**Hand-over note: disc publishing machine for the office desk**

I visited a specialist maker of disc equipment who sells through dealers. Studios, clinics and software houses send him short runs of 10 to 50 discs. They now burn, print and swap each disc by hand. He wants an automated disc duplicator and printer: a picker robot, two recorders and an inkjet printer in one desktop case. Dealers must be able to unpack it, connect it and show it working.

- Volume: 3,000 a year. Works cost: 650 euros at most, recorders included.
- Size, lid shut: 550 mm wide, 520 mm deep, 330 mm high at most. One person carries it by its sides, so 14 kg at most with 50 discs in it.
- Discs: 120 mm, 15 mm hole, 1.2 mm thick, 1.4 mm stacking pitch, 16 g. They are sold in fifties: it takes 50 blanks and stacks 50 finished discs. Single discs can also be handed out at the front with the lid shut.
- Recorders: two standard half-height SATA drives, 146 x 41.3 mm, with their own motorised trays (130 mm stroke).
- Printing: he has a supply contract for the ink cartridges and their controller board. Two cartridges, each 32.2 mm wide, 56 mm deep and 33 mm high above its seat; the nozzles lie 15.7 mm below the seat and want 1.5 mm to the disc. Users change cartridges from the front, without tools.
- Blank stack to closed recorder: 15 s at most.
- A power cut must not drop a disc.
- Opening the lid stops the robot.
- One USB cable to the computer. Mains 230 V, rated 100 W.
- Sold as office equipment, so IEC 62368-1 applies.

# The design

## What the discs and the desk dictate

Fifty discs at 1.4 mm make a stack 70 mm high. The picker must reach the last blank, both recorder trays and the print tray. It lifts only 16 g, so position and clearance matter more than strength. Heights below are from the table; y = 0 is the line of disc stations.

| Choice | Taken | Rejected, and why |
|---|---|---|
| Moving discs | Straight travel in x, plus a lift | A swivelling arm needs all stations on one circle. By symmetry its column stands on the centreline, where the trays run |
| Recorders | Stacked, 43 mm pitch | Side by side, the bins' outer faces lie about 532 mm apart. That leaves 9 mm a side for chassis and cover |
| Picker drive | Towed by the print carriage | Its own motor, belt, encoder and driver, for work never done while printing |
| Lift screw | 8 mm lead | At 2 mm lead and the same step rate, four strokes take 17 s |
| Chassis | Laser-cut, folded steel | Press tools for eleven different sheet parts, at 3,000 sets a year |

The cost limit decides the towed picker and the folded chassis. The price is that the machine cannot fetch a disc while it prints.

## Three stations in one line

The bins stand at x = ±131 mm. All trays open to x = 0, so one 262 mm travel serves everything. The print tray runs above the recorders. Its disc must pass wholly under nozzles at y = 101 mm, which takes disc centres from 41 to 161 mm; the stroke is 165 mm. A chute at the front centre takes single discs out through a notch in the lid.

## One rod, one motor, two carriages

Both carriages run on an 8 mm hardened rod, with a fork on a folded track against rolling. About 0.7 kg at mid-span bends the rod by 7 x 400³ / (48 x 210,000 x 201) = 0.22 mm. The carried nose clears the print tray by 2.2 mm, or about 1.2 mm once the rod sags and the picker tips in its play (estimate, to be tested).

The motor gives 50 mN m. A 20-tooth, 2 mm pulley has a 6.37 mm pitch radius, so the belt pulls 7.9 N; I rate it at 7.5 N. Towing takes about 5 N, and 8 N briefly at the capping place (estimates, to be tested). The driver's 2 A limit allows 12 N.

A steel hook on the picker drops over a 3 mm lug with 0.15 mm total play. The arm lifts the hook in the last 2.7 mm of its rise, so parking needs no actuator. The hook pulls 68 mm from the rod. The picker's bushes span 68 mm over their ends, so it would jam only at a friction of 68 / (2 x 68) = 0.5.

## Reaching the last blank

The deepest station lies 77 mm below print-tray height and carrying height is 8 mm above it. The lift travels 100 mm, from -89 to +11 mm. At 80 mm/s the screw turns 10 times a second, or 480 steps/s.

Arm and disc weigh about 1.4 N; the lift is rated at 8 N. Unpowered, the motor's detent must hold 1.4 x 8 / 2π = 1.8 mN m. The nut sits 28 mm from the guide post, whose bushes span 26 mm, so binding starts at a friction of 26 / (2 x 28) = 0.46.

## Holding a disc without current

A cone enters the 15 mm hole. Its 5 mm tip finds a hole up to 5 mm off centre; a disc in the open-sided bin can lie about 4 mm off. A spring of 0.7 N on a 30.5 mm lever presses the finger's toe, 9 mm from the pivot, outward with 2.4 N. A solenoid only releases it. A feeler reports a disc on the nose.

## Feeding under the nozzles

A stepper drives the tray belt through 17:85 gears. Ideal force is 40 x 5 / 6.37 = 31 N; I rate it at 8 N, 22 N peak. A 600-line wheel gives 2,400 counts per 40 mm, or 0.017 mm. A leaf spring holds the tray against one rail, so side play does not reach the print.

## Materials and processes

| Pieces | Material | Process and what it asks |
|---|---|---|
| Deck, front frame, side and rear covers | ABS V0 | Moulded; main walls of 2.4 to 3 mm, draft, rounded inside corners |
| Lid | Tinted PC | Moulded; pivot holes drilled in line |
| Bins; chute | ABS; acetal | Moulded; acetal for low friction |
| Print tray, print carriage, tower | PC-ABS | Moulded; bush seats of carriage and tower reamed |
| Arm | PBT-GF30 V0 | Moulded; stiff, and self-extinguishing round the solenoid |
| Chassis, lift frame, latch | Galvanised steel | Laser and brake; tapping screws |
| Tray carrier | Aluminium 5052 | Laser-cut, tumbled edges |
| Tray rails | Acetal | Sawn profile, drilled |
| Guide rod | Hardened shaft steel | Turned and ground |
| Feed shaft, lift posts, pins | Stainless 303 | Turned; lift posts also ground |
| Caps, wiper | EPDM | Pressed |

Recorders, cartridges, print controller, supply, motors, solenoid, belts, bushes and sensors are bought.

## Leads that must roll

A 14-way flat cable rolls along the frame to the print carriage. The picker's lead runs round the outside of that loop, so the picker can stay parked. Inside the tower, five fine cores (two are drawn) roll in an upright loop between a clamp on the cover and one on the arm; the clamps are level at half lift. A hanging loop would leave the tower's open bottom at the low stations.

## Building and servicing

Base, recorders, tray bed and rails go in first, then supply and main board. The cross frame is built aside with motor, capping station and print controller, and lowered in. Both carriages are threaded on the rod, and the case closes last. Cartridge lids unsnap by hand and the cartridges slide forward. The side covers carry the base on long ledges, so lifting by the sides does not hang the machine on its screws.

## Check against the brief

- **Size:** met; 480 x 458 x 290 mm, within 550 x 520 x 330 mm.
- **Mass:** met by estimate; 11.6 kg plus 50 x 16 g = 12.4 kg, of 14 kg allowed.
- **50 in, 50 out:** met; each bin is 74.9 mm deep for a 70 mm stack.
- **Front exit, lid shut:** to be tested; the 13° chute needs friction below 0.23.
- **Recorders, tool-free change:** met; 146 x 41.3 mm drives at 43 mm pitch with 130 mm stroke, and snap lids.
- **Cartridges:** width and height met, 32.2 and 33 mm; depth missed, as back wall and lid leave 117 - 61.2 = 55.8 mm for 56 mm. The lid's rib must move forward.
- **Nozzle gap:** 1.5 mm nominal; the print carriage's weight bends the rod by about 0.1 mm at mid-span. To be tested.
- **15 s:** about 8.5 s at rated speeds: four 85 mm lifts, 131 mm across, the recorder tray out and in, and the print tray back. Acceleration and up to 1 s for coupling come on top; to be tested.
- **Power cut:** the spring keeps the disc, with 2.4 N at the toe against 0.16 N of weight; the detent's hold on the arm is to be tested.
- **Lid stop:** provided by a magnet and sensor that disable the stepper drivers, while the print controller stops the carriage; to be tested. There is no separate stop button.
- **One USB cable:** met, through an internal hub.
- **Unpacking and showing:** a mains lead and the USB cable connect it; packing and a transport lock for the carriages have still to be designed.
- **230 V, 100 W:** 230 V met; 100 W missed with everything on at once, when the outputs reach 24 x 4.2 + 12 x 2 + 5 x 3 = 140 W. Printing and picking alternate and the steppers switch off at rest; running power is to be tested. The software on the computer, which alone knows when the recorders burn, must make the next print or pick wait for them whenever the mains draw, supply losses included, would pass 100 W; in the same way it must hold back a burn during a print or pick. None of this is in the model yet. A run of discs may then take longer.
- **IEC 62368-1:** to be tested.
- **650 euros:** not costed. The towed picker and folded steel serve it; all parts and assembly must be priced at 3,000 a year before release.

Known weak spots: both recorders at full load use all of the supply's 12 V and 5 V current, so a supply with a reserve on both must be chosen. Over the chute the nose touches down at 86 mm, before the lift's 89 mm end, and the stepper stalls; the main board's firmware must stop the arm short of that. Only friction holds the parked picker, so the carriage recouples by pushing it against its right-hand clip. The feeler cannot tell one disc from two stuck together, so picking surely one at a time is missed. How to part them in the bin, or to sense the second one on the nose, has still to be worked out and tried; the model does neither.

design.py (build123d, millimetres) builds the pieces and their assembly, and ends with product, the parts list, where each made piece names the folder of its shop programs. Its other words: bodies: what moves as one, the first standing still; joins: how the copies of a body hold; joints: a tree, each at 0 in the pose drawn; after: joints that move first; holds_by: the pair that keeps a setting, or hand, or load; lifts_off: kept on by its weight, or free to be pulled out; stops: copies that meet at the end of a range; loops: pins that close a linkage; couples: gears, screws, belts and cables; followers: pushed along until they touch; springs: their two ends; cables: drawn only; order: each copy with the way it comes from, and how far; show: about six seconds of the product at work; comes_out: pulls right out; along: threaded on before the wire is fixed; bends: pressed aside as the other moves; limbs: a latch, tab or flap that bends as part of its piece; yearly: how many are made in a year; spec: the ratings, loads, sizes and flows of such a product; drives: what moves each axis; tools: tool points with their payload; unit: two parts of one bought reducer or screw. Part 1 of 4:

FILE: design.py
"""Disc publisher: a picker robot, two recorders and an inkjet printer in one desktop case."""

import functools
import math

from build123d import *


# Discs and their stations, which all lie on y = 0
DISC_D, DISC_HOLE, DISC_T, DISC_PITCH = 120, 15, 1.2, 1.4  # ECMA-130 disc
BIN_X, BIN_R, BIN_BORE, BIN_H, BIN_FLOOR, BIN_GAP = 131, 65.1, 62, 87.5, 12.6, 88
STACKS = [(BIN_X, 15), (-BIN_X, 18)]
TRAY_TOP = 132.8

# Travel of the axes
LIFT_UP, LIFT_DOWN, LIFT_CARRY = 11, 89, 8  # all that the tower has room for; the deepest station lies 77 down
TRAY_STROKE, RECORDER_STROKE, GRIP_STROKE, LID_OPEN = 165, 130, 1.3, 120

# Case
WALL, DRAFT, LEAST_DRAFT = 3, 0.6, 0.52
SHUT_OFF, LEAST_SHUT_OFF = 4, 3  # lean of the edges at which a mould's halves slide shut
CORNER_R, THIN_CORNER_R, ROOT_R = 1.5, 1.2, 0.7  # inside corners of the case's walls and of thinner ones, and roots of ribs and bosses
FOOT_H, BASE_T = 14, 1.5
BASE_TOP, DECK_TOP, SILL_TOP, HEADER_Z, HOOD_TOP = FOOT_H + BASE_T, 42, 133, 267.5, 275.5
FLANK_X, FLARE, LEAN = 221, 0.04, 0.035
PILLAR_X, PILLAR_FOOT, PILLAR_Y, KNEE_Z = 200, 15, 62, 205
SILL_END, SILL_Y, FRAME_BACK, HUMP_Y, POINTER_X = 77, 67.5, 75, 138, -124
CHUTE_X, CHUTE_TOP, SHROUD_X, SHROUD_Y, SHROUD_Z = 61.5, 43, (-212, -199), 129, 228
CHUTE_SLOPE, CHUTE_END = [(-107, 15.5), (10, CHUTE_TOP)], [(-101.7, 10), (-99.8, DECK_TOP + 2)]  # its floor, and the front edge of its cheeks
REAR_Y, REAR_TOP, REAR_ROOT = 350, 186, 207
LID_PIVOT, LID_TOP, LID_HALF = (153, 247), 290, 228.5
PIVOT_D, PIVOT_BORE, PIVOT_L, PIVOT_THREAD, PIVOT_HEAD_X = 7, 7.2, 13, 8, 226.2
PIVOT_ROD_D, PIVOT_JOURNAL, PIVOT_SEAT, PIVOT_DRILL = 12, 7.8, 8, 13
FINGER_HOLE, CHUTE_RUNNERS = 24, (-34.5, -11.5, 11.5, 34.5)
POD_AT, BUTTON_X, BUTTON_D = (166, 114), 17, 22
POD_SCREWS, STEM_D, STEM_TOP, KEY_STROKE = [(0, -10), (0, 10)], 3.5, 6, 0.25
BUTTON_PLUG = (26.5, 0)
DECK_SCREWS = [(s * x, y) for s in (1, -1) for x, y in ((85, -60), (185, -55), (178, 55))]
CHUTE_SCREWS = [(40, -25), (-40, -25)]
FRAME_SCREW = (209.5, 50, 72)
SIDE_SCREWS = [(215, 165), (315, 150)]
LEDGE_X, LEDGE_Y, LEDGE_Z, LEDGE_SCREWS = 186, (28, 338), 12, [(191.5, y) for y in (40, 125, 325)]
BASE_RIM, TIE_Y = (-55, 20), (18, 38)  # where the base's flanges start, and their height
DECK_GATE = (0, sum(TIE_Y) / 2)
COVER_SCREWS, COVER_SEAT = [(s * 191, y) for s in (1, -1) for y in (245, 320)], 180
FEET = [(s * 170, y) for s in (1, -1) for y in (-40, 325)]

# Pilot and clearance holes of the 2.9 and 2.2 tapping screws, of M3 and M4, and the hole of an M3 clinch nut or standoff
PILOT, CLEAR, SMALL_PILOT, SMALL_CLEAR, M4_CLEAR, CLINCH_HOLE = 2.3, 3.4, 1.7, 2.4, 4.5, 4.2
FILLED_PILOT = 1.9  # of a 2.2 screw in glass-filled plastic

# Chassis
SHEET, SUPPORT_X, PANEL_Y = 1.2, 200, 345
SUPPORT_OUT = SUPPORT_X + SHEET
SUPPORT_SCREWS = [(y, 26) for y in (100, 210, 320)]
PANEL_SCREWS = [(s * 191, z) for s in (1, -1) for z in (50, 160)]
BAY_X, BAY_Y, BAY_HALF, BED_TOP = 73, 200, 123, 113
BAY_SCREWS = (-110, 0, 110)
BAY_FOOT_X, RAIL_SCREW_X, RAIL_WALL = 83, 81, 2.5

# Recorders: half-height drives to SFF-8551
RECORDER_Y, RECORDER_Z, RECORDER_H, RECORDER_DEEP = 62, (24, 67), 41.3, 175
RECORDER_HOLES, SATA_AT = [(52.4, 10), (131.6, 10)], (30, 14)

# Carriage axis
ROD_Y, ROD_Z, ROD_D, ROD_HALF = 128, 148.5, 8, 204
BUSH_D, BUSH_L, BUSH_FLANGE, BUSH_SEAT = 11, 8, 1.5, 10.95  # DIN 1850 V
RUN_PLAY, CLIP_GROOVE = 0.04, (6, 0.75)
WALL_Y, TRACK_Y, TRACK_Z, TRACK_TOP, SHELF_Z = 151, 130, 199, 206.4, 100
WALL_SCREWS = [(162, 114), (162, 186)]
MOTOR_X, IDLER_X, BELT_Y, BELT_Z = -176, 160, 144.2, 151.5
MOTOR_HOLES = [(MOTOR_X, BELT_Z + s * 12.5) for s in (1, -1)]
PULLEY_TEETH, BELT_PITCH, PULLEY_R, BELT_T, BELT_W = 20, 2, 6.1, 0.65, 6
TOOTH_H, BELT_SLOT, BELT_CLAMP = 0.75, 0.75, (-33, -18)
MOTOR_L = 57
SLIDER_SCREW_X, SLIDER_END = IDLER_X - 17, IDLER_X + 19
BELT_SPRING = (5, 0.8, SUPPORT_X - SLIDER_END)  # outer diameter, wire, fitted length
STRIP_Y, STRIP_Z, STRIP_ENDS = 142, 172.5, (-190, 190)
RIBBON_X, RIBBON_Z, RIBBON_H, RIBBON_LOOP = 20, 178, 15, 116
RIBBON_WAYS, RIBBON_PITCH, RIBBON_T = 14, 1, 0.9
SOCKET_X, SOCKET_H = (-8, 104), 3
ENGINE_AT = (141, 164)
ENGINE_SCREWS = [(ENGINE_AT[0] + x, ENGINE_AT[1] + z) for x in (-43, 43) for z in (-24, 24)]

# Print carriage
CARRIAGE_X, CARRIAGE_HALF, CARRIAGE_WALL = -25, 37, 2.8
CARTRIDGE_X = [CARRIAGE_X + s * (CARRIAGE_HALF - CARRIAGE_WALL / 2) / 2 for s in (-1, 1)]
CARTRIDGE_Y, CARRIAGE_BACK, CARTRIDGE_Z, CARTRIDGE_TOP, NOZZLE_Y = 60.4, 117, 150, 183, 101
NOZZLE_Z = TRAY_TOP + 1.5
CLIP_PIN, PIN_D, PIN_SEAT, PIN_GROOVE, PIN_END = (111.5, 189), 3, 3.1, (2.3, 0.65), 1.2
LID_PIN_SPAN, CARTRIDGE_LID_OPEN, CATCH_ROOT, CATCH_SWING = 2 * CARRIAGE_HALF + 0.4, (93.5, 49.5), 174, 4
SHOE_Z, SHOE_SCREWS = TRACK_TOP + 1, [(-32, 120), (-2, 120)]
CARRIAGE_GATE = (sum(x for x, _ in SHOE_SCREWS) / 2, CARRIAGE_BACK + 1.5)
HEAD_BOARD_Y, HEAD_BOARD_Z, HEAD_BOARD_SCREWS = 124, 180, [(CARRIAGE_X + s * 27, 184) for s in (1, -1)]
CONTACT_Z = 170
CARTRIDGE_W, DATUM_Y, DATUM_Z, BUSH_EARS, EAR_T = 32.2, 80, (153, 173), (CARRIAGE_X - CARRIAGE_HALF, -20.5), 4
PAD_Y, PAD_SIZE, PAD_SQUEEZE = 74, (24, 8, 3), 0.9
LID_WIRE, LID_COIL_R, LID_COIL_PITCH, LID_COIL_TURN, LID_COIL_X, LID_LEGS = 0.5, 2.1, 0.55, 5 * 360 + 16.8, 12.6, (9, 12.5)

# Side spring: one leaf presses each cartridge, and one the print tray, against its datum
LEAF_T, LEAF_W, LEAF_R, LEAF_REACH, LEAF_LUG = 0.5, 8, 2, 4.6, 4.3
LEAF_HEEL, LEAF_FOOT, LEAF_TAIL, LEAF_BENDS = 4.5, 5.5, 6.5, (12, 45)
HEAD_LEAF, TRAY_LEAF = (124, 166.5), (143, 124)

# Service station: in its last stretch to the left the carriage pushes the sled up a ramp, and the caps close on the heads
STATION_X, STATION_HALF, STATION_WALL, STATION_TOP = (-192, -98), 13.2, 2.4, 129
STATION_SCREWS, ANCHOR_PIN = [(-180, NOZZLE_Y), (-128, NOZZLE_Y)], (-136, 114)
CAP_RAMP, CAP_RUN, CAP_STROKE, CAP_H = 12, 10, 10.8, 5
SLED_TOP, SLED_RIM, SLED_HALF = 128, 119, 10.5
SLED_PINS, SLED_PIN_SPAN = [(-170, 122.5), (-129, 122.5)], 2 * STATION_HALF + 0.4
SLED_SPRING = (4, 0.3, round(math.dist(SLED_PINS[0], ANCHOR_PIN) - PIN_D, 2))
HEAD_WIDTH, WIPER_X, WIPER_Z, WIPER_BITE = 23, -116, 124, 0.9

# Picker carriage and lift
TOWER_X, TOWER_Y, TOWER_Z, TOWER_WALL = (18, 58), (21, 109), (136, 266), 2.2
TOWER_SIDE = 3  # the wall that carries the lift frame
TOWER_SCREWS = [(28, 183), (86, 172)]
TOWER_COVER_SCREWS = [(31, 262), (99.5, 262), (104.8, 172)]
TUBE_START, TUBE_END, TUBE_D, BUFFER_GAP = -13.2, 52, 16, 0.3  # the left bush runs behind the print carriage
SCREW_AT, SCREW_D, SCREW_LEAD, NUT_D = (38, 74), 6, 8, 10
GUIDE_AT, STEADY_AT, POST_D, POST_TIP = (46.5, 47), (31, 87), 5, 3.5
SLEEVE_D, SLEEVE_Z, LIFT_BUSH, LIFT_BUSH_SEAT = 11.6, (225.2, 251.2), (8, 5), 7.97  # DIN 1850 J
NECK_TOP, NECK_Z, BLOCK_Z = 232, 228.8, (226, 237)
TOWER_WINDOW, TOWER_SOLE = NECK_TOP + LIFT_UP + 2, TOWER_Z[0] + 0.4
LIFT_TOP, LIFT_FLOOR = BLOCK_Z[1] + LIFT_UP, BLOCK_Z[0] - LIFT_DOWN - 1
GUIDE_TOP = SLEEVE_Z[1] + LIFT_UP + 0.2 + SHEET
GUIDE_LENGTH, STEADY_LENGTH, POST_SPIGOT = GUIDE_TOP - LIFT_FLOOR, LIFT_TOP + SHEET - LIFT_FLOOR, 1.8
STEPPER_D, STEPPER_H, STEPPER_EAR, STEPPER_TURN = 35, 14, 21, 60
LATCH_PIVOT, LATCH_Y, LATCH_BAR, LATCH_BORE, LUG_X, LUG_W, LATCH_PLAY = (46.5, 213), 101.4, 214.3, 3, 8, 3, 0.15
LIFT_SENSOR, FIN_X, RIB_TOP = (39.5, 35), 28.5, 236.5

# Picker lead: its cores to the arm roll in an upright loop between a clamp on the tower cover and one on the arm's spine
CORE_D, CORE_PITCH = 0.7, 0.8
CLAMP_L, CLAMP_W, CLAMP_H, CLAMP_SLOT = 10, 8, 2.8, (4.4, 0.6)  # the slot pinches up to five cores
LOOP_Y, LOOP_STUB, ARM_CLAMP_Z = (61, 39), 7, 205  # the legs on cover and arm; what stays straight over a clamp at the end of the lift
COVER_CLAMP_Z = ARM_CLAMP_Z + (LIFT_UP - LIFT_DOWN) / 2  # level with the arm's clamp in the middle of the lift
SENSOR_CLAMP = (25, 69)  # keeps the lift sensor's cores out of the loop

# Arm and gripper; u runs along the head, v across it
HEAD_TURN, HEAD_HALF, ARM_WALL = 22, 17, 2
ARM_FLOOR, ARM_STEP, ARM_RIM, ARM_RIGHT, ARM_BACK, RAMP_X = 135, 143, 176, 53.5, 20.2, 24
NOSE_TIP_R, NOSE_DEPTH = 2.5, 5.8  # the cone finds a hole that lies 5 off the bin's centre
SPINE_X, SPINE_BACK, SPINE_FLOOR = (27.5, 50), 46, 146
GUSSET = [(ARM_BACK, ARM_RIM), (ARM_BACK + (NECK_Z - ARM_RIM) * math.tan(math.radians(SHUT_OFF)), NECK_Z)]
FINGER_PIVOT, FEELER_PIVOT, PLUNGER_PIN, SPRING_Z = (-5, 141), (16, 142), (4.5, 143.5), 171.5
SOLENOID_Z, SOLENOID_SCREWS = (150, 167), (154, 162)
BRACKET_V, BRACKET_T, BRACKET_TOP, SPRING_U = 6, 1, 172.8, (-3.5, 19)
GRIP_SPRING = (3, 0.3, SPRING_U[1] - SPRING_U[0])
PICKER_PLUG, SOLENOID_PLUG = (38.5, -2.6), (33, -9.6)
BRACKET_SCREWS, ARM_COVER_SCREWS = [(-1.5, 12), (8, 12)], [(-1.5, -12.4), (14, -12.4)]
PICKER_BOARD_Z, PICKER_BOARD_SCREWS, FLAG_U = 157, [(25, -9.5), (41, -9.5)], 28

# Print tray
TRAY_HALF, TRAY_FRONT, TRAY_BACK, CARRIER_Z, CARRIER_T, RUNNER_X = 63, -78, 150, 124.5, 2, 68
TRAY_SCREWS, TRAY_SCREW_Z = [(s * 50, y) for s in (1, -1) for y in (-70, 135)], 129
FEED_Y, FEED_Z, FEED_D, FEED_X = 125, 123, 6, (86.5, 212)
FEED_ENDS, FEED_GROOVE = (18, 16), (SUPPORT_OUT - 3.75, 4, 0.75)
GEAR_SEAT_X, GEAR_SEAT_D, CODE_WHEEL_X, CODE_WHEEL_D, FEED_SENSOR_X = SUPPORT_OUT + 1.2, 5, 181, 30, 172
RAIL_WEB, RAIL_PLAY = 3, 0.5
IDLER_D, IDLER_L, IDLER_PIN, IDLER_BORE, IDLER_BOSS, IDLER_GAP = 16, 9.8, 6, 6.1, (9, 1.1), (2.1, 8.9)
BED_TAB_X, EAR_Y, TRAY_IDLER_Y = 89.5, 136, 330
TRAY_BELT_X = BED_TAB_X + 5.6
EAR_END = TRAY_BELT_X + BELT_W / 2 + 1
MODULE, PINION_TEETH, WHEEL_TEETH, GEAR_X, GEAR_W = 0.6, 17, 85, 206, 5
PINION_Z = FEED_Z - MODULE * (PINION_TEETH + WHEEL_TEETH) / 2
TRAY_SENSOR = (30, 156)  # its eye is uncovered in the last 4 mm of the way out

# Electrics
SUPPLY_AT, SUPPLY_SCREWS = (-142, 225), [(0, -39), (0, 39)]
MAIN_AT, MAIN_SIZE, MAIN_Z = (143, 263.5), (96, 160), FOOT_H + 10
MAIN_SCREWS = [(x, y) for x in (-43, 43) for y in (-75, 0, 75)]
MAIN_PLUGS = {"usb": (18, 72), "supply": (-18, 70), "carriage": (22, -70), "tray": (-24, -70), "picker": (-40, -45), "buttons": (40, -38), "engine": (40, 30), "fan": (-40, 58), "home": (-40, -16), "upper": (-40, 16), "lower": (-40, 38)}
FAN_AT, FAN_SCREWS = (0, 68), [(x, z) for x in (-25, 25) for z in (-25, 25)]
INLET_AT, INLET_SCREWS, EARTH_AT = (-140, 90), (-18, 18), (-105, 115)
BED_GROMMET, WALL_GROMMET, GROMMET_HOLE = (TRAY_SENSOR[0], 285), (126, 137), 9
BRIDGE_Y, BRIDGE_Z, BRIDGE_HALF = 117, 128.6, 7
LEAD_CLIPS, LEAD_Z = (70, 0, -70, -140), 172

CUT, KEEP = Mode.SUBTRACT, Mode.INTERSECT
UP, DOWN, RIGHT, LEFT, BACK, FRONT = (0, 0, 1), (0, 0, -1), (1, 0, 0), (-1, 0, 0), (0, 1, 0), (0, -1, 0)


def plan(z=0.0):
    """Sketch plane in x and y; depths run up."""
    return Plane.XY.offset(z)


def side(x=0.0):
    """Sketch plane in y and z; depths run to the right."""
    return Plane.YZ.offset(x)


def front(y=0.0):
    """Sketch plane in x and z; depths run to the front."""
    return Plane.XZ.offset(-y)


def rect(a0, a1, b0, b1, r=0):
    return [(a0, b0, r), (a1, b0, r), (a1, b1, r), (a0, b1, r)]


def around(at, width, height, r=0):
    return rect(at[0] - width / 2, at[0] + width / 2, at[1] - height / 2, at[1] + height / 2, r)


def both(half):
    """An outline from its right half."""
    return half + [("via", -p[1], p[2]) if p[0] == "via" else (-p[0], *p[1:]) for p in half[::-1]]


def belt_slot(start, end, z):
    """A slot for the belt's backing, with grooves under it for its teeth."""
    teeth = [start + 2 + BELT_PITCH * k for k in range(int((end - start - 2) / BELT_PITCH))]
    grooves = [corner for a in teeth for corner in ((a - 0.65, z), (a - 0.4, z - TOOTH_H), (a + 0.4, z - TOOTH_H), (a + 0.65, z))]
    return [(start, z), *grooves, (end, z), (end, z + BELT_SLOT), (start, z + BELT_SLOT)]


def polar(r, degrees):
    return r * math.cos(math.radians(degrees)), r * math.sin(math.radians(degrees))


def outline(plane, corners, inset=0.0):
    """A closed sketch through corners (a, b) or (a, b, radius); ("via", a, b) bows an edge into an arc."""
    edges = []
    for start, after, beyond in zip(corners, corners[1:] + corners[:1], corners[2:] + corners[:2]):
        if after[0] == "via":
            edges.append(Edge.make_three_point_arc(start[:2], after[1:], beyond[:2]))
        elif start[0] != "via":
            edges.append(Edge.make_line(start[:2], after[:2]))
    with BuildSketch(plane) as sketch:
        add(Face(Wire(edges)))
        for a, b, radius in (c for c in corners if c[0] != "via" and len(c) > 2 and c[2]):
            fillet(sketch.vertices().sort_by_distance((a, b, 0))[0], radius)
        if inset:
            offset(amount=-inset, kind=Kind.INTERSECTION)
    return sketch.sketch


def prism(plane, corners, depth, taper=0.0, mode=Mode.ADD, inset=0.0):
    """Extrudes an outline; it narrows by taper degrees as it goes."""
    with BuildPart() as body:
        extrude(outline(plane, corners, inset), amount=depth, dir=plane.z_dir)
        if taper:
            walls = [f for f in body.faces() if abs(f.normal_at().dot(plane.z_dir)) < 0.5]
            draft(walls, Plane(plane.origin, z_dir=plane.z_dir * math.copysign(1, depth)), taper)
    add(body.part, mode=mode)


def pocket(plane, corners, depth, taper, radius, inset=0.0):
    """Cuts an outline to a floor whose edges are rounded."""
    with BuildPart() as room:
        prism(plane, corners, depth, taper, inset=inset)
        fillet(room.faces().sort_by(Axis(plane.origin, plane.z_dir * depth))[-1].edges(), radius)
    add(room.part, mode=CUT)


def inside_corners(part, where=lambda edge: True):
    """The sharp edges at which two faces of a part meet in a hollow, as far as they lie where asked."""
    beside, found = {}, ShapeList()
    for face in part.faces():
        for edge in face.edges():
            beside.setdefault(edge, []).append((face, edge))
    for pair in beside.values():
        if len(pair) == 2 and where(edge := pair[0][1]):
            one, other = (face.normal_at(edge @ 0.5) for face, _ in pair)
            if one.cross(other).dot(edge % 0.5) < -0.5:
                found.append(edge)
    return found


def at_height(z):
    return lambda edge: all(abs((edge @ t).Z - z) < 0.01 for t in (0, 0.5, 1))


def block(x0, x1, y0, y1, z0, z1, mode=Mode.ADD):
    prism(plan(z0), rect(x0, x1, y0, y1), z1 - z0, mode=mode)


def pegs(plane, centres, d, depth, taper=0.0, mode=Mode.ADD):
    """Round bosses of diameter d on the plane, narrowing by taper degrees."""
    tip = d / 2 - abs(depth) * math.tan(math.radians(taper))
    seats = [Plane(plane.from_local_coords(c), z_dir=plane.z_dir * math.copysign(1, depth)) for c in centres]
    add([Solid.make_cone(d / 2, tip, abs(depth), s) if taper else Solid.make_cylinder(d / 2, abs(depth), s) for s in seats], mode=mode)


def holes(plane, centres, d, depth, taper=0.0):
    pegs(plane, centres, d, depth, taper, CUT)


def pilots(plane, centres, d, depth, taper=LEAST_DRAFT):
    """Cored holes for tapping screws, with a lead-in."""
    holes(plane, centres, d, depth, taper)
    holes(plane, centres, d + 0.8, math.copysign(0.5, depth), 45)


def wall_boss(plane, at, toward, reach, depth, pilot=SMALL_PILOT):
    """A boss for a 2.2 screw, joined to the wall that lies reach away at toward degrees. Its top is on the plane."""
    c, s = polar(1, toward)
    spot = lambda along, across: (at[0] + along * c - across * s, at[1] + along * s + across * c)
    prism(plane, [spot(reach + 0.8, -2), spot(reach + 0.8, 2), spot(0, 2), ("via", *spot(-2, 0)), spot(0, -2)], depth, -LEAST_DRAFT)
    pilots(plane, [at], pilot, math.copysign(12, depth))


def strip(a, b, width):
    """The outline of a rib from a to b."""
    dx, dy = polar(width / 2, 90 + math.degrees(math.atan2(b[1] - a[1], b[0] - a[0])))
    return [(a[0] - dx, a[1] - dy), (b[0] - dx, b[1] - dy), (b[0] + dx, b[1] + dy), (a[0] + dx, a[1] + dy)]


def turned(corners, mode=Mode.ADD):
    """Revolves a profile of (radius, z) about Z."""
    revolve(outline(Plane.XZ, corners), Axis.Z, mode=mode)


def flange(start, end, back, out, reach, t=SHEET):
    """A right-angled flange, inner radius t, along the outside corner start to end. The sheet lies toward back and ends 2 t short of it."""
    along = Vector(end) - Vector(start)
    plane = Plane(start, x_dir=back, z_dir=Vector(back).cross(Vector(out)))
    arc = lambda r: ("via", 2 * t - r / math.sqrt(2), 2 * t - r / math.sqrt(2))
    section = [(2 * t, 0), (2 * t, t), arc(t), (t, 2 * t), (t, reach), (0, reach), (0, 2 * t), arc(2 * t)]
    prism(plane, section, along.dot(plane.z_dir))


def flank_x(y, z):
    return FLANK_X + FLARE * (y - PILLAR_FOOT) - LEAN * (z - 40)


def flank(inset=0.0, s=1):
    """The case's side: it flares to the back and leans in at the top."""
    return Plane((s * (flank_x(0, 0) - inset), 0, 0), z_dir=(s, -FLARE, LEAN))


def hood_z(y):
    return HOOD_TOP + (y - PILLAR_Y) * math.tan(math.radians(DRAFT))


def hump_y(z):
    """The back slope of the hood, on which the open lid's rear edge rests."""
    reach = LID_TOP - WALL - LID_PIVOT[1]
    up, back = polar(reach, LID_OPEN)
    return LID_PIVOT[0] + back - 0.7 * (z - LID_PIVOT[1] - up)


def head(u, v):
    """From the gripper head's u and v to x and y."""
    c, s = polar(1, HEAD_TURN)
    return u * c - v * s, u * s + v * c


# ---------------------------------------------------------------- case


def deck_half():
    return [(CHUTE_X + 2.7, -98.5, 4.5), ("via", 135, -92), (211.5, -78.5, 24), (flank_x(15, BASE_TOP) - 0.2, 15, 400), (flank_x(FRAME_BACK, BASE_TOP) - 0.2, FRAME_BACK, 5),
            (SILL_END - 2, FRAME_BACK, 5), (SILL_END - 2, 42, 10), (CHUTE_X + 2.7, 15, 10)]


def flange_way(mode):
    """The way for the base's right flange through the deck."""
    prism(plan(BASE_TOP), rect(SUPPORT_X - BASE_T - 2.2, SUPPORT_X + 2.2, BASE_RIM[0] - 1, FRAME_BACK + 30), BASE_RIM[1] - BASE_T + 0.6, SHUT_OFF, mode)


def make_deck():
    half, height = deck_half(), DECK_TOP - BASE_TOP
    with BuildPart() as deck:
        prism(plan(BASE_TOP), half, height, 2)
        fillet(deck.faces().sort_by(Axis.Z)[-1].edges(), 1.2)
        prism(plan(BASE_TOP), [c if c[0] == "via" else (*c[:2], max(c[2], 2 * WALL)) for c in half], height - WALL, 2, CUT, WALL)
        fillet(inside_corners(deck.part, at_height(DECK_TOP - WALL)), CORNER_R)
        pegs(plan(DECK_TOP), [(BIN_X, 0)], 2 * BIN_BORE - 0.8, 3)  # seat ring of the bin
        holes(plan(DECK_TOP), [(BIN_X, 0)], 2 * BIN_BORE - 4.8, 3)
        fillet(inside_corners(deck.part, at_height(DECK_TOP)), ROOT_R)
        block(BIN_X - 2, BIN_X + 2, BIN_BORE - 1, BIN_BORE + 3, DECK_TOP, DECK_TOP + 3)  # its key
        for y in (-30, 25):  # ribs
            prism(plan(DECK_TOP - 1), rect(SILL_END - 7 - (y < 0) * 3.5, flank_x(y, DECK_TOP) - 2 - (y < 0) * 3, y - 0.9, y + 0.9), -11, DRAFT)
        fillet(inside_corners(deck.part, lambda e: e.center().Z < DECK_TOP - 1), ROOT_R)
        prism(plan(BASE_TOP), [(0, TIE_Y[0]), (CHUTE_X + 5.5, TIE_Y[0]), (SILL_END - 2.5, TIE_Y[1]), (0, TIE_Y[1])], WALL)  # tie behind the chute
        flange_way(CUT)
        mirror(about=Plane.YZ)
        pegs(plan(DECK_TOP - 1), DECK_SCREWS, 6.6, 1 - height, DRAFT)
        fillet(inside_corners(deck.part, at_height(DECK_TOP - WALL)), ROOT_R)
        pilots(plan(BASE_TOP), DECK_SCREWS, PILOT, height - WALL)
    return deck.part


def make_chute():
    slide, lip_top = CHUTE_SLOPE, CHUTE_END[1][1]
    under = [(y, z - 2.4) for y, z in slide[::-1]]
    with BuildPart() as lips:
        prism(front(12), [(CHUTE_X, 10), (CHUTE_X + 2.3, 10), (CHUTE_X + 2.7, DECK_TOP + 0.1, ROOT_R), (CHUTE_X + 4.4, DECK_TOP + 0.1), (CHUTE_X + 4.4, lip_top + 2), (CHUTE_X + 0.4, lip_top + 2)], 120)
        prism(side(CHUTE_X - 3), slide + under, 4)
        fillet(inside_corners(lips.part, lambda e: e.length > 10).sort_by(Axis.Z)[-1], THIN_CORNER_R)
        prism(side(), [*CHUTE_END, (-1, lip_top), (10, CHUTE_TOP), (10, 10)], 80, mode=KEEP)
        prism(side(), under + [(-107, 0), (10, 0)], 80, mode=CUT)
        mirror(about=Plane.YZ)
    with BuildPart() as chute:
        prism(side(-CHUTE_X - 1), slide + under, 2 * CHUTE_X + 2)
        prism(plan(10), [(-CHUTE_X - 1, -101.3), ("via", 0, -106), (CHUTE_X + 1, -101.3), (CHUTE_X + 1, 10), (-CHUTE_X - 1, 10)], 40, mode=KEEP)
        add(lips.part)
        pegs(plan(BASE_TOP), CHUTE_SCREWS, 6, 25, -DRAFT)
        prism(side(-50), slide + [(10, 60), (-107, 60)], 100, mode=CUT)
        fillet(inside_corners(chute.part, lambda e: e.is_closed), ROOT_R)
        pilots(plan(BASE_TOP), CHUTE_SCREWS, PILOT, 16)
        face = Plane((0, *slide[1]), x_dir=RIGHT, z_dir=(0, slide[0][1] - slide[1][1], slide[1][0] - slide[0][0]))
        for x in CHUTE_RUNNERS:  # the disc slides on these runners
            prism(face, rect(x - 1, x + 1, -112, -3), 0.5, 40)
    return chute.part


def bin_window(s, reach):
    """The room of a side window, out to reach from the bin's axis; its jambs flare, to stand square to the wall."""
    frame = lambda x: outline(side(s * x), both([(20.5 + 0.3 * (x - BIN_BORE + 3), BIN_FLOOR + 0.5), (18.5 + 0.3 * (x - BIN_BORE + 3), 75, 4)]))
    with BuildPart() as window:
        loft([frame(BIN_BORE - 5), frame(reach)], ruled=True)
    return window.part


def bin_gaps(mode):
    """The bin is open to the front for the hand, and to the back for the arm."""
    for toward in (90, -90):
        prism(plan(BIN_FLOOR), [(0, 0), polar(140, toward - BIN_GAP / 2), polar(140, toward + BIN_GAP / 2)], BIN_H, -LEAST_SHUT_OFF, mode)


def make_bin():
    lean = math.tan(math.radians(DRAFT))
    foot = BIN_R - BIN_H * lean
    with BuildPart() as cup:
        turned([(10, BIN_FLOOR), (BIN_BORE, BIN_FLOOR, THIN_CORNER_R), (BIN_BORE + (BIN_H - 1.5 - BIN_FLOOR) * lean, BIN_H - 1.5), (BIN_R - 1.4, BIN_H), (BIN_R, BIN_H), (foot, 0),
                (BIN_BORE + 0.4, 0), (BIN_BORE, 0.4), (BIN_BORE - 0.15, BIN_FLOOR - 2.4, THIN_CORNER_R), (10, BIN_FLOOR - 2.4)])
        bin_gaps(CUT)
        for s in (1, -1):
            add(bin_window(s, BIN_R + 2), mode=CUT)
        block(-2.2, 2.2, BIN_BORE - 2, BIN_R + 1, 0, 3.2, CUT)  # keyway
    return cup.part


@functools.cache
def hood_body(inset):
    """Pillars and hood as one solid, or the room inside them."""
    with BuildPart() as body:
        rake = (PILLAR_Y - PILLAR_FOOT) / (KNEE_Z - DECK_TOP)
        prism(side(-240), [(PILLAR_FOOT - 10 * rake + inset, DECK_TOP - 10), (PILLAR_Y + inset, KNEE_Z), (PILLAR_Y + inset, hood_z(PILLAR_Y + inset) - inset), (220, hood_z(220) - inset), (220, DECK_TOP - 10)], 480)
        for s in (1, -1):
            split(bisect_by=flank(inset, s), keep=Keep.BOTTOM)
        if not inset:
            fillet([e for e in body.edges() if abs(e.center().X) > 200 and e.center().Z > HOOD_TOP], 1.5)
    return body.part


def pod_window():
    return around(POD_AT, 64, 29, 13)


def pod_place():
    return Pos(*POD_AT, hood_z(POD_AT[1])) * Rot(DRAFT, 0, 0)


def jamb(y):
    """The pillar's inner side."""
    return PILLAR_X + 0.8 - (y - 10) * 0.016


def header_line():
    """It is set back in the middle, to reach the cartridges."""
    return [(-PILLAR_X - 1, 68), (-150, 68), (-135, 84), (56, 84), (71, 68), (PILLAR_X + 1, 68)]


def sill_line():
    return [(SILL_END, FRAME_BACK), (SILL_END + 0.15, SILL_Y), (BIN_X, SILL_Y), ("via", 167.5, 61.2), (jamb(43), 43)]


def frame_back():
    """What lies behind the front frame's flanks and their ears."""
    return [(hump_y(210) - 1.5, 210), (hump_y(275.3) - 1.5, 275.3), (HUMP_Y, hood_z(HUMP_Y) - 0.01), (HUMP_Y, 300), (230, 300), (230, 10), (FRAME_BACK + 5, 10), (FRAME_BACK + 5, 203)]


def duct():
    """For the button lead."""
    return rect(190.8, PILLAR_X + 1, SILL_TOP - 2, 238)


def pointer():
    """It points to the cartridge-change place."""
    return [(POINTER_X - 4, SILL_TOP - 1), (POINTER_X + 4, SILL_TOP - 1), (POINTER_X + 1, 140.5, 1), (POINTER_X - 3.5, 140.5, 1)]


def shroud_notch(mode):
    prism(front(HUMP_Y), rect(SHROUD_X[0] - 0.9, SHROUD_X[1] + 0.9, 270, 280), HUMP_Y - SHROUD_Y + 0.2, SHUT_OFF, mode)


def make_front_frame(drilled=True):
    header, sill = header_line(), sill_line()
    channel = lambda y: (jamb(10) + 3.2 - (y - 10) * 0.033, y)
    with BuildPart() as room:
        add(hood_body(WALL))
        fillet([e for e in room.edges() if e.center().Y < 200 and e.center().Z > DECK_TOP and not at_height(KNEE_Z)(e)], CORNER_R)
    with BuildPart() as way:
        prism(front(FRAME_BACK), rect(193.3, jamb(FRAME_BACK) - 0.1, SILL_TOP + 0.5, 235.5, CORNER_R + 0.5), FRAME_BACK - PILLAR_Y - WALL, 1)
        fillet(way.faces().sort_by(Axis.Y)[0].edges(), CORNER_R)
    with BuildPart() as walls:
        prism(plan(30), sill + [(jamb(10), 10), channel(10), channel(44.8), ("via", 168.5, 64), (BIN_X, SILL_Y + WALL), (SILL_END + 2.9, SILL_Y + WALL), (SILL_END + 2.7, FRAME_BACK)], SILL_TOP - 31.5)
        prism(plan(SILL_TOP - 2), [(jamb(10), 10), channel(10), channel(FRAME_BACK), (jamb(FRAME_BACK), FRAME_BACK)], 150)
        with BuildPart() as ledge:
            prism(plan(SILL_TOP - 5), sill + [channel(43), channel(FRAME_BACK)], 6)
            prism(side(), [(40, SILL_TOP - 3.4), (80, SILL_TOP - 2.9), (80, SILL_TOP), (40, SILL_TOP - 0.5)], 240, mode=KEEP)
        mirror(about=Plane.YZ)
        prism(plan(HEADER_Z), header + [(x + (x == -150) * -1.2 + (x == -135) * -1.2 + (x in (56, 71)) * 1.2, y + 2.8) for x, y in header[::-1]], 12)
        add(hood_body(0), mode=KEEP)
    with BuildPart() as frame:
        add(hood_body(0))
        add(room.part, mode=CUT)
        prism(plan(20), [(-jamb(10), 10), (-jamb(68), 68), *header[1:-1], (jamb(68), 68), (jamb(10), 10)], 270, mode=CUT)
        add(walls.part)
        prism(front(FRAME_BACK), duct(), FRAME_BACK - PILLAR_Y, 1)
        add(way.part, mode=CUT)
        prism(front(SILL_Y + 3.5), pointer(), 3)
        bosses = [(s * FRAME_SCREW[0], FRAME_SCREW[2]) for s in (1, -1)]
        pegs(front(FRAME_SCREW[1]), bosses, 6, 24.5, -DRAFT)
        pilots(front(FRAME_SCREW[1]), bosses, PILOT, 18)
        prism(side(-240), frame_back(), 480, mode=CUT)
        split(bisect_by=plan(DECK_TOP))
        prism(plan(260), both([(flank_x(HUMP_Y, 272) - WALL, HUMP_Y), (flank_x(200, 272) - WALL, 200)]), 20, mode=CUT)
        prism(plan(270), pod_window(), 10, mode=CUT)
        shroud_notch(CUT)
        fillet(inside_corners(frame.part, lambda e: PILLAR_X + 1.5 < abs(e.center().X) < PILLAR_X + 4 and not e.is_closed), CORNER_R)  # in the pillars
        fillet(inside_corners(frame.part, lambda e: abs(e.center().X) < PILLAR_X - 1 and e.center().Z > HOOD_TOP - WALL and e.center().Y < 100), CORNER_R)  # behind the header
        fillet(inside_corners(frame.part, lambda e: SILL_END < abs(e.center().X) < 190 and e.center().Z < SILL_TOP - 2), CORNER_R)  # behind the sills
        fillet(inside_corners(frame.part, lambda e: abs(e.center().X) > PILLAR_X - 1 and e.length > 50), CORNER_R)  # sills and duct at the jambs
        fillet(inside_corners(frame.part, lambda e: e.is_closed and e.length > 15), ROOT_R)
        if drilled:
            holes(side(-240), [LID_PIVOT], PIVOT_BORE, 480)
    return frame.part


def side_panel():
    return [(22, 12), (22, DECK_TOP), (69.5, KNEE_Z + 2, 4), ("via", 190, 214), (REAR_Y, REAR_TOP + 4, 16), (REAR_Y, 12)]


def crown(inset):
    """All that lies inboard of the right side cover's bowed face."""
    with BuildPart() as body:
        extrude(outline(plan(11), [(200, 0), (226.6 - inset, 0), ("via", 236.6 - inset, 170), (240 - inset, 360), (200, 360)]), amount=240, dir=(-0.042, 0, 1))
    return body.part


def side_room(inset):
    """The room inside the right side cover's panel."""
    with BuildPart() as room:
        prism(side(SUPPORT_OUT - 1), [c if c[0] == "via" or c[1] == DECK_TOP else (*c[:2], max([*c[2:], 5])) for c in side_panel()], 45, 1, inset=inset)
        add(crown(inset), mode=KEEP)
        fillet(room.faces().sort_by(Axis.X)[-1].edges(), CORNER_R)
    return room.part


def side_inboard():
    """What the right side cover leaves free: its rim returns to the chassis along the bottom and the back only."""
    with BuildPart() as inboard:
        prism(side(SUPPORT_OUT), [(-20, -20), (LEDGE_Y[0] + 1, -20), (LEDGE_Y[0] + 1, 20), (REAR_Y - 8, 20), (REAR_Y - 8, 169.7), (380, 169.7), (380, 260), (-20, 260)], 45, SHUT_OFF)
        split(bisect_by=flank(-0.1), keep=Keep.BOTTOM)
    return inboard.part


def make_right_side_cover(drilled=True):
    plate = [(17, 12), (17, DECK_TOP), (65, KNEE_Z), (71, 226, 5), (135, 230, 12), (185, 209), *side_panel()[-2:]]
    with BuildPart() as raised:
        prism(side(SUPPORT_OUT), side_panel(), 45, 1)
        add(crown(0), mode=KEEP)
        fillet(raised.faces().sort_by(Axis.X)[-1].edges(), 1.8)
    with BuildPart() as step:
        prism(side(SUPPORT_OUT), plate, 45, 1, inset=0.3)
        split(bisect_by=flank(-2.6), keep=Keep.BOTTOM)
    with BuildPart() as cover:
        add([raised.part, step.part])
        add([side_room(2.6), side_inboard()], mode=CUT)
    with BuildPart() as bosses:
        pegs(side(SUPPORT_OUT), SIDE_SCREWS, 5.8, 45, -DRAFT)
        add(crown(1.3), mode=KEEP)
    with BuildPart() as whole:
        add([cover.part, bosses.part])
        fillet(inside_corners(whole.part, lambda e: e.is_closed), ROOT_R)
        pilots(side(SUPPORT_OUT), SIDE_SCREWS, PILOT, 25)
        prism(side(SUPPORT_OUT), rect(LEDGE_Y[0] + 1, LEDGE_Y[1], LEDGE_Z, FOOT_H + 0.04), LEDGE_X - SUPPORT_OUT, LEAST_DRAFT)  # the base lies on this ledge when the machine is carried
        if drilled:
            holes(plan(LEDGE_Z), LEDGE_SCREWS, CLEAR, WALL)
    return whole.part


def make_left_side_cover(drilled=True):
    with BuildPart() as cover:
        add(make_right_side_cover(drilled))
        mirror(about=Plane.YZ, mode=Mode.REPLACE)
    return cover.part


def hump_window():
    return rect(-195, -186, 231.5, 238)


def rear_section():
    """The rear cover's outside, from front to back, and its inside, from back to front."""
    top, root = hood_z(HUMP_Y), REAR_ROOT
    skin = [(HUMP_Y + 0.1, 213), (HUMP_Y + 0.8, top), (hump_y(top), top, 6), (hump_y(root), root, 6), (REAR_Y - 0.6, REAR_TOP, 8), (REAR_Y - 0.3, 172)]
    inner = [(REAR_Y - 2.7, 172), (REAR_Y - 3.4, REAR_TOP - 2.5, 5.2), (hump_y(root) - 1.6, root - 2.6, 8.8), (hump_y(top) - 1.5, top - 2.8, 3.2), (HUMP_Y + 3.6, top - 2.8, CORNER_R), (HUMP_Y + 2.9, 213)]
    return skin, inner


def make_rear_cover():
    top, root = hood_z(HUMP_Y), REAR_ROOT
    skin, inner = rear_section()
    roof = lambda y: root + (REAR_TOP - root) * (y - hump_y(root)) / (REAR_Y - hump_y(root))
    with BuildPart() as hollow:
        prism(plan(SHROUD_Z), rect(SHROUD_X[0] + 2.4, SHROUD_X[1] - 2.4, SHROUD_Y + 2.4, HUMP_Y + 0.1, CORNER_R + 0.5), top - 2.8 - SHROUD_Z, DRAFT)
        fillet(hollow.faces().sort_by(Axis.Z)[-1].edges(), THIN_CORNER_R)
    with BuildPart() as cover:
        prism(side(-240), skin + inner, 480)
        prism(plan(SHROUD_Z), rect(*SHROUD_X, SHROUD_Y, HUMP_Y + 2), top - SHROUD_Z, DRAFT)  # shroud beside the left pivot
        add(hollow.part, mode=CUT)
        for y in (225, 285):  # ribs
            prism(plan(roof(y) - 1.5), rect(-175, 175, y - 0.9, y + 0.9), -10, DRAFT)
        for s in (1, -1):
            split(bisect_by=flank(0.8, s), keep=Keep.BOTTOM)
        with BuildPart(mode=CUT):  # room for the front frame's ears
            for s in (1, -1):
                with BuildPart():
                    block(min(s * 190, s * 250), max(s * 190, s * 250), 120, hump_y(209.5) + 0.5, 200, 290)
                    split(bisect_by=flank(WALL + 0.3, s), keep=Keep.TOP)
                prism(plan(top - 2.8), around((s * (flank_x(HUMP_Y, top) - WALL + 9.7), HUMP_Y), 20, 8), 200 - top)
        for x, y in COVER_SCREWS:  # screw wells
            pegs(plan(COVER_SEAT), [(x, y)], 11, roof(y) - COVER_SEAT - 1.3, -1)
        fillet(inside_corners(cover.part, lambda e: e.center().Y > hump_y(root) + 10), ROOT_R)
        holes(plan(COVER_SEAT + 2.5), COVER_SCREWS, 6.6, 30, -1)
        holes(plan(COVER_SEAT), COVER_SCREWS, CLEAR, 2.5)
        prism(front(HUMP_Y + 5), hump_window(), 6, mode=CUT)
    return cover.part


def lid_body(inset):
    """The shut lid as a solid, or the room inside it."""
    half = lambda y: LID_HALF + 0.045 * (y - LID_PIVOT[0])
    shape = [(-half(-80), -80, 25), ("via", 0, -98.5), (half(-80), -80, 25), (half(200), 200), (-half(200), 200)]
    crest = LID_TOP - inset
    radius = 165 - inset
    bow = [(210, 20), (210, crest), (55, crest), ("via", 55 + polar(radius, 135)[0], LID_TOP - 165 + polar(radius, 135)[1]), (55 - radius, LID_TOP - 165), (55 - radius, 20)]
    with BuildPart() as body:
        prism(plan(DECK_TOP), shape, 260, 0.7, inset=inset)
        prism(side(-240), bow, 480, mode=KEEP)
        top = [f for f in body.faces() if f.normal_at().Z > 0.3]
        rim = [e for f in top for e in f.edges() if e.center().Y < 199 and sum(e.is_same(g) for h in top for g in h.edges()) == 1]
        fillet(rim, 6 - inset)
    return body.part


def lid_skirt():
    """What lies behind the shut lid's rear edge."""
    py, pz = LID_PIVOT
    return [(12.5, 30), (12.5, DECK_TOP), (59.5, KNEE_Z), (66.5, 233), (py, 233), ("via", py + 10, 237.2), (py + 13.5, pz + 3.5), (py + 0.5, LID_TOP - 10), (py, LID_TOP - WALL), (py - 0.1, LID_TOP + 1), (220, LID_TOP + 1), (220, 30)]


def lid_notch():
    return both([(CHUTE_X + 8, 30), (CHUTE_X + 6, 54, 4)])


def finger_holes():
    return on(POD_AT, [(s * BUTTON_X, 0) for s in (1, -1)])


def make_lid(drilled=True):
    with BuildPart() as lid:
        add(lid_body(0))
        add(lid_body(WALL), mode=CUT)
        prism(side(-240), lid_skirt(), 480, mode=CUT)
        prism(front(-80), lid_notch(), 30, mode=CUT)  # discs leave here with the lid shut
        holes(plan(LID_TOP), finger_holes(), FINGER_HOLE, -WALL, 10)  # the buttons are pressed through the shut lid
        pegs(plan(LID_TOP - 1), [POD_AT], 9.2, -5, 1)
        holes(plan(LID_TOP - 6), [POD_AT], 6.1, 3)
        if drilled:
            holes(side(-240), [LID_PIVOT], PIVOT_BORE, 480)
    return lid.part


def make_pivot_rod():
    """It lies across both end supports and carries the lid's pivots, so that a push on the open lid cannot twist the posts.."""
    r, journal, end = PIVOT_ROD_D / 2, PIVOT_JOURNAL / 2, PIVOT_HEAD_X - PIVOT_L
    half = [(r, SUPPORT_X - 0.5), (r - 0.5, SUPPORT_X), (journal, SUPPORT_X), (journal, end - 0.3), (journal - 0.3, end), (2, end), (2, end - PIVOT_THREAD - 2), (1.65, end - PIVOT_THREAD - 2), (1.65, end - PIVOT_DRILL), (0, end - PIVOT_DRILL - 1)]
    with BuildPart() as rod:
        turned(half + [(a, -z) for a, z in half[::-1]])
    return rod.part


def make_button_pod():
    with BuildPart() as pod:
        prism(plan(), around((0, 0), 80, 40, 19), 1.2, 1)
        prism(plan(1.2), around((0, 0), 79.6, 39.6, 18.8), 2.8, 25)
        prism(plan(), around((0, 0), 63.6, 28.6, 12.8), -2.6)
        prism(plan(-2.6), around((0, 0), 60.6, 25.6, 11.3), 4.8, 1, CUT)
        holes(plan(), [(s * BUTTON_X, 0) for s in (1, -1)], BUTTON_D + 0.5, 4)
        pegs(plan(2.2), POD_SCREWS, 4.4, -2.2 - WALL, 1)
        pilots(plan(-WALL), POD_SCREWS, SMALL_PILOT, 5.6)
    return pod.part


def make_button():
    r = BUTTON_D / 2
    with BuildPart() as button:
        turned([(0, STEM_TOP), (STEM_D / 2 + 0.1, STEM_TOP), (STEM_D / 2 + 0.15, 1.3), (2.2, 1), (3, 1), (3.1, 6.1), (r - 1.7, 5), (r - 1.6, 0.7), (r + 1, 0.7), (r + 1, 1.8), (r, 1.8), (r - 0.1, 6.6, 0.8), ("via", r / 2, 7.6), (1, 7.9), (0, 7.9)])
        pegs(plan(STEM_TOP), [polar(STEM_D / 2 + 0.375, 120 * k) for k in range(3)], 0.8, -4)  # crush ribs on the switch's stem
    return button.part


# ---------------------------------------------------------------- chassis


def bay_feet():
    return [(s * BAY_FOOT_X, BAY_Y + y) for s in (1, -1) for y in BAY_SCREWS]


def rail_screws():
    return [(s * RAIL_SCREW_X, BAY_Y + y) for s in (1, -1) for y in BAY_SCREWS]


def ledge_screws():
    return [(s * x, y) for s in (1, -1) for x, y in LEDGE_SCREWS]


def on(at, spots):
    return [(at[0] + a, at[1] + b) for a, b in spots]

def make_base():
    edge, back = SUPPORT_X - 2 * BASE_T, PANEL_Y - 1.5
    with BuildPart() as base:
        prism(plan(FOOT_H), both([(edge, -68, 10), (edge, back, 3)]), BASE_T)
        for s in (1, -1):
            flange((s * SUPPORT_X, BASE_RIM[0], FOOT_H), (s * SUPPORT_X, back - 8, FOOT_H), (-s, 0, 0), UP, BASE_RIM[1], BASE_T)
        holes(plan(FOOT_H), DECK_SCREWS + CHUTE_SCREWS + bay_feet() + on(SUPPLY_AT, SUPPLY_SCREWS), CLEAR, BASE_T)
        holes(plan(FOOT_H), on(MAIN_AT, MAIN_SCREWS), CLINCH_HOLE, BASE_T)
        holes(plan(FOOT_H), ledge_screws(), PILOT, BASE_T)
        holes(plan(FOOT_H), [DECK_GATE], 12, BASE_T)  # the stub of the deck's sprue stands free in this hole
        for x in (-40, -24, -8, 8, 24, 40):  # air inlet
            prism(plan(FOOT_H), around((x, 130), 6, 70, 2), BASE_T, mode=CUT)
        holes(side(-210), SUPPORT_SCREWS, PILOT, 420)
    return base.part


def make_bay_wall():
    """Both walls are one piece, turned half round."""
    height = BED_TOP - SHEET - BASE_TOP
    with BuildPart() as wall:
        prism(side(), rect(-BAY_HALF, BAY_HALF, 2 * SHEET, height - 2 * SHEET), SHEET)
        flange((0, -BAY_HALF, 0), (0, BAY_HALF, 0), UP, RIGHT, 16)
        flange((0, -BAY_HALF, height), (0, BAY_HALF, height), DOWN, RIGHT, 14)
        bolts = [(s * (RECORDER_Y + y - BAY_Y), z0 + z - BASE_TOP) for s in (1, -1) for y, z in RECORDER_HOLES for z0 in RECORDER_Z]
        holes(side(), bolts, CLEAR, SHEET)
        for s in (1, -1):
            prism(side(), around((s * 50, 48), 54, 64, 6), SHEET, mode=CUT)
        holes(plan(), [(BAY_FOOT_X - BAY_X, y) for y in BAY_SCREWS], PILOT, SHEET)
        holes(plan(height), [(RAIL_SCREW_X - BAY_X, y) for y in BAY_SCREWS], PILOT, -SHEET)
    return wall.part


def make_tray_bed():
    z, edge = BED_TOP - SHEET, BED_TAB_X - 2 * SHEET
    with BuildPart() as bed:
        prism(plan(z), rect(-edge, edge, BAY_Y - BAY_HALF, PANEL_Y - 3, 2), SHEET)
        for y0, y1 in ((FEED_Y - 11, EAR_Y), (TRAY_BACK + TRAY_STROKE, TRAY_IDLER_Y + 8)):  # bearing tabs, which also end the tray's travel
            flange((BED_TAB_X, y0, z), (BED_TAB_X, y1, z), LEFT, UP, TRAY_TOP - z - 0.3)
        holes(plan(z), rail_screws(), CLEAR, SHEET)
        holes(plan(z), [TRAY_SENSOR], SMALL_PILOT, SHEET)
        holes(plan(z), [BED_GROMMET], GROMMET_HOLE, SHEET)
        holes(side(BED_TAB_X), [(FEED_Y, FEED_Z)], 9, -SHEET)
        prism(side(BED_TAB_X), around((TRAY_IDLER_Y, FEED_Z), 7.4, CLEAR, 1.5), -SHEET, mode=CUT)  # the idler is set in this slot, to tension the belt
    return bed.part


def end_support(s):
    """One end of the chassis: s is 1 for the right, -1 for the left."""
    x, out, inward = s * SUPPORT_X, s * SUPPORT_OUT, (-s, 0, 0)
    (py, pz), (_, lug_y, lug_z), back, top = LID_PIVOT, FRAME_SCREW, PANEL_Y - 2 * SHEET, COVER_SEAT - 2 * SHEET
    with BuildPart() as support:
        prism(side(x), [(FRAME_BACK + 7, BASE_TOP + 1, 2), (back, BASE_TOP + 1, 2), (back, 170), (back - 4, 170), (back - 4, top, 2), (205, top, 4), (174, 191, 4), (py + 11 - 2 * SHEET, 191), (py + 11 - 2 * SHEET, pz + 10, 4), (py - 9, pz + 10, 8),
                        (py - 9, 208, 3), (113, 208, 6), (113, 128, 3), (FRAME_BACK + 7, 112, 3), (FRAME_BACK + 7, lug_z + 13, 3), (lug_y + 2 * SHEET, lug_z + 13), (lug_y + 2 * SHEET, lug_z - 13), (FRAME_BACK + 7, lug_z - 13, 3)], s * SHEET)
        flange((x, lug_y, lug_z - 10), (x, lug_y, lug_z + 10), BACK, (s, 0, 0), 15)
        flange((x, py + 11, 194), (x, py + 11, pz + 3), FRONT, (s, 0, 0), 9)  # stiffens the post of the lid's pivot
        flange((out, PANEL_Y, 38), (out, PANEL_Y, 168), FRONT, inward, 17)
        flange((out, 232, COVER_SEAT), (out, 332, COVER_SEAT), DOWN, inward, 17)
        holes(front(lug_y), [(s * FRAME_SCREW[0], lug_z)], CLEAR, -SHEET)
        holes(front(PANEL_Y), PANEL_SCREWS, PILOT, SHEET)
        holes(plan(COVER_SEAT), COVER_SCREWS, PILOT, -SHEET)
        holes(side(x), SUPPORT_SCREWS + WALL_SCREWS + SIDE_SCREWS, CLEAR, s * SHEET)
        holes(side(x), [(ROD_Y, ROD_Z)], ROD_D, s * SHEET)
        holes(side(x), [LID_PIVOT], PIVOT_SEAT, s * SHEET)
        prism(side(x), around((130, 174), 5, 6, 1), s * SHEET, mode=CUT)
        if s > 0:
            holes(side(x), [(FEED_Y, FEED_Z)], 9, SHEET)
            holes(side(x), [(FEED_Y, PINION_Z)], 10.2, SHEET)
            holes(side(x), [(FEED_Y + d, PINION_Z) for d in (-STEPPER_EAR, STEPPER_EAR)], CLEAR, SHEET)
            holes(side(x), [(WALL_Y - 6, BELT_Z - 8)], 2, SHEET)
    return support.part


def make_right_support():
    return end_support(1)


def make_left_support():
    return end_support(-1)


def make_cross_frame():
    edge, rear, foot = SUPPORT_X - 2 * SHEET, WALL_Y + SHEET, SHELF_Z + 2 * SHEET
    top, left, right, under = TRACK_Z + SHEET, WALL_GROMMET[0] - BRIDGE_HALF, WALL_GROMMET[0] + BRIDGE_HALF, BRIDGE_Z - SHEET
    root = under + 2 * SHEET
    notch = [(left - 1.5, foot), (left - 1.5, root + 1, 0.6), (left, root + 1, 0.6), (left, root), (right, root), (right, root + 1, 0.6), (right + 1.5, root + 1, 0.6), (right + 1.5, foot)]
    with BuildPart() as frame:
        prism(front(rear), [(-edge, foot), (-92, foot), (-92, 136, 3), (108, 136, 3), (108, foot), *notch, (edge, foot), (edge, top - 2 * SHEET), (-edge, top - 2 * SHEET)], SHEET)
        flange((-194, rear, top), (194, rear, top), DOWN, FRONT, rear - TRACK_Y - 2 * SHEET)
        flange((-194, TRACK_Y, TRACK_Z), (194, TRACK_Y, TRACK_Z), BACK, UP, TRACK_TOP - TRACK_Z)
        flange((-194, rear, SHELF_Z), (-118, rear, SHELF_Z), UP, FRONT, 62)
        flange((left, rear, under), (right, rear, under), UP, FRONT, rear - BRIDGE_Y - 2 * SHEET)  # carries the tray stepper's wires over the feed shaft
        flange((left, BRIDGE_Y, BRIDGE_Z), (right, BRIDGE_Y, BRIDGE_Z), BACK, DOWN, 9)
        for s in (1, -1):
            flange((s * SUPPORT_X, WALL_Y, 106), (s * SUPPORT_X, WALL_Y, 194), (-s, 0, 0), BACK, 17)
        holes(side(-210), WALL_SCREWS, PILOT, 420)
        holes(plan(SHELF_Z), STATION_SCREWS, CLEAR, SHEET)
        wall = front(rear)
        holes(wall, [(MOTOR_X, BELT_Z)], 13.2, SHEET)
        holes(wall, MOTOR_HOLES, CLEAR, SHEET)
        holes(wall, [(x, STRIP_Z) for x in STRIP_ENDS] + ENGINE_SCREWS, CLINCH_HOLE, SHEET)
        holes(wall, [(SLIDER_SCREW_X, BELT_Z)], PILOT, SHEET)
        holes(wall, [(57, 160), (116, 158)], 12, SHEET)
        holes(wall, [WALL_GROMMET], GROMMET_HOLE, SHEET)
        holes(wall, [(FEED_SENSOR_X, FEED_Z)], SMALL_PILOT, SHEET)
        prism(wall, around((sum(BELT_CLAMP) / 2, BELT_Z + PULLEY_R), 70, 12, 3), SHEET, mode=CUT)  # the slack belt is pushed into the carriage's clamp through this window
        for at, width, height in (((IDLER_X, BELT_Z), 13, 6.6), ((RIBBON_X, RIBBON_Z + RIBBON_H / 2), 11, RIBBON_H + 2), ((163, 175), 18, 8), ((81, 165), 7, 6), ((-156, 148), 5, 4), ((-143, 130), 44, 4), ((57, 148), 8, 5), ((108, 147), 7, 4), ((130, 147), 5, 4)):
            prism(wall, around(at, width, height, 1), SHEET, mode=CUT)
    return frame.part


def make_rear_panel():
    wall = front(PANEL_Y + SHEET)
    with BuildPart() as panel:
        prism(wall, rect(-SUPPORT_X, SUPPORT_X, FOOT_H, COVER_SEAT - 2, 2), SHEET)
        holes(wall, PANEL_SCREWS + on(INLET_AT, [(x, 0) for x in INLET_SCREWS]), CLEAR, SHEET)
        holes(wall, on(FAN_AT, FAN_SCREWS) + [EARTH_AT], M4_CLEAR, SHEET)
        prism(wall, around(INLET_AT, 27, 32, 2), SHEET, mode=CUT)  # IEC 60320 C14 inlet with fuse drawer
        prism(wall, around((MAIN_AT[0] + MAIN_PLUGS["usb"][0], MAIN_Z + 7.4), 14, 13, 1), SHEET, mode=CUT)  # USB type B
        for k in range(-3, 4):
            prism(wall, around((FAN_AT[0], FAN_AT[1] + 7 * k), 2 * round(math.sqrt(28**2 - (7 * abs(k) + 2) ** 2)), 4, 1.5), SHEET, mode=CUT)
    return panel.part


# ---------------------------------------------------------------- print tray and its drive


def rail_section():
    """Foot, ledge and lip."""
    low, high, web, w = CARRIER_Z - BED_TOP - 0.05, CARRIER_Z + CARRIER_T + 0.2 - BED_TOP, RUNNER_X, RAIL_WALL
    return [(web, 0), (86, 0), (86, w), (web + RAIL_WEB, w), (web + RAIL_WEB, high + w), (TRAY_HALF + 1, high + w), (TRAY_HALF + 1, high), (web, high), (web, low), (58, low), (58, low - w), (web, low - w)]


def make_rail():
    with BuildPart() as rail:
        prism(front(BAY_HALF), rail_section(), 2 * BAY_HALF)
        holes(plan(), [(RAIL_SCREW_X, y) for y in BAY_SCREWS], CLEAR, RAIL_WALL)
    return rail.part


def make_tray_carrier():
    """The two pads of its right edge run on the right rail; the left rail only carries it."""
    edge, start, end = RUNNER_X - RAIL_PLAY, FRAME_BACK + 5, TRAY_BACK + 8
    nose = [(TRAY_HALF + 0.5, TRAY_FRONT - 1, 3), (TRAY_HALF + 0.5, FRAME_BACK, 2)]
    pads = [(RUNNER_X, start, 2), (RUNNER_X, start + 8), (edge, start + 10), (edge, end - 12), (RUNNER_X, end - 10), (RUNNER_X, end, 2)]
    with BuildPart() as carrier:
        prism(plan(CARRIER_Z), nose + pads + [(-x, y, r) for x, y, r in (nose + [(edge, start, 2), (edge, end, 2)])[::-1]], CARRIER_T)
        holes(plan(CARRIER_Z), [(0, 0)], 30, CARRIER_T)
        holes(plan(CARRIER_Z), TRAY_SCREWS, CLINCH_HOLE, CARRIER_T)
    return carrier.part


def tray_belt_slot():
    """The slot's plane and outline; it is open to the right."""
    return side(TRAY_BELT_X - BELT_W / 2 - 0.2), belt_slot(EAR_Y - 0.5, TRAY_BACK + 0.5, FEED_Z + PULLEY_R)


def tray_outline():
    return both([(TRAY_HALF - 5, TRAY_FRONT), (TRAY_HALF, TRAY_FRONT + 5), (TRAY_HALF, TRAY_BACK)])
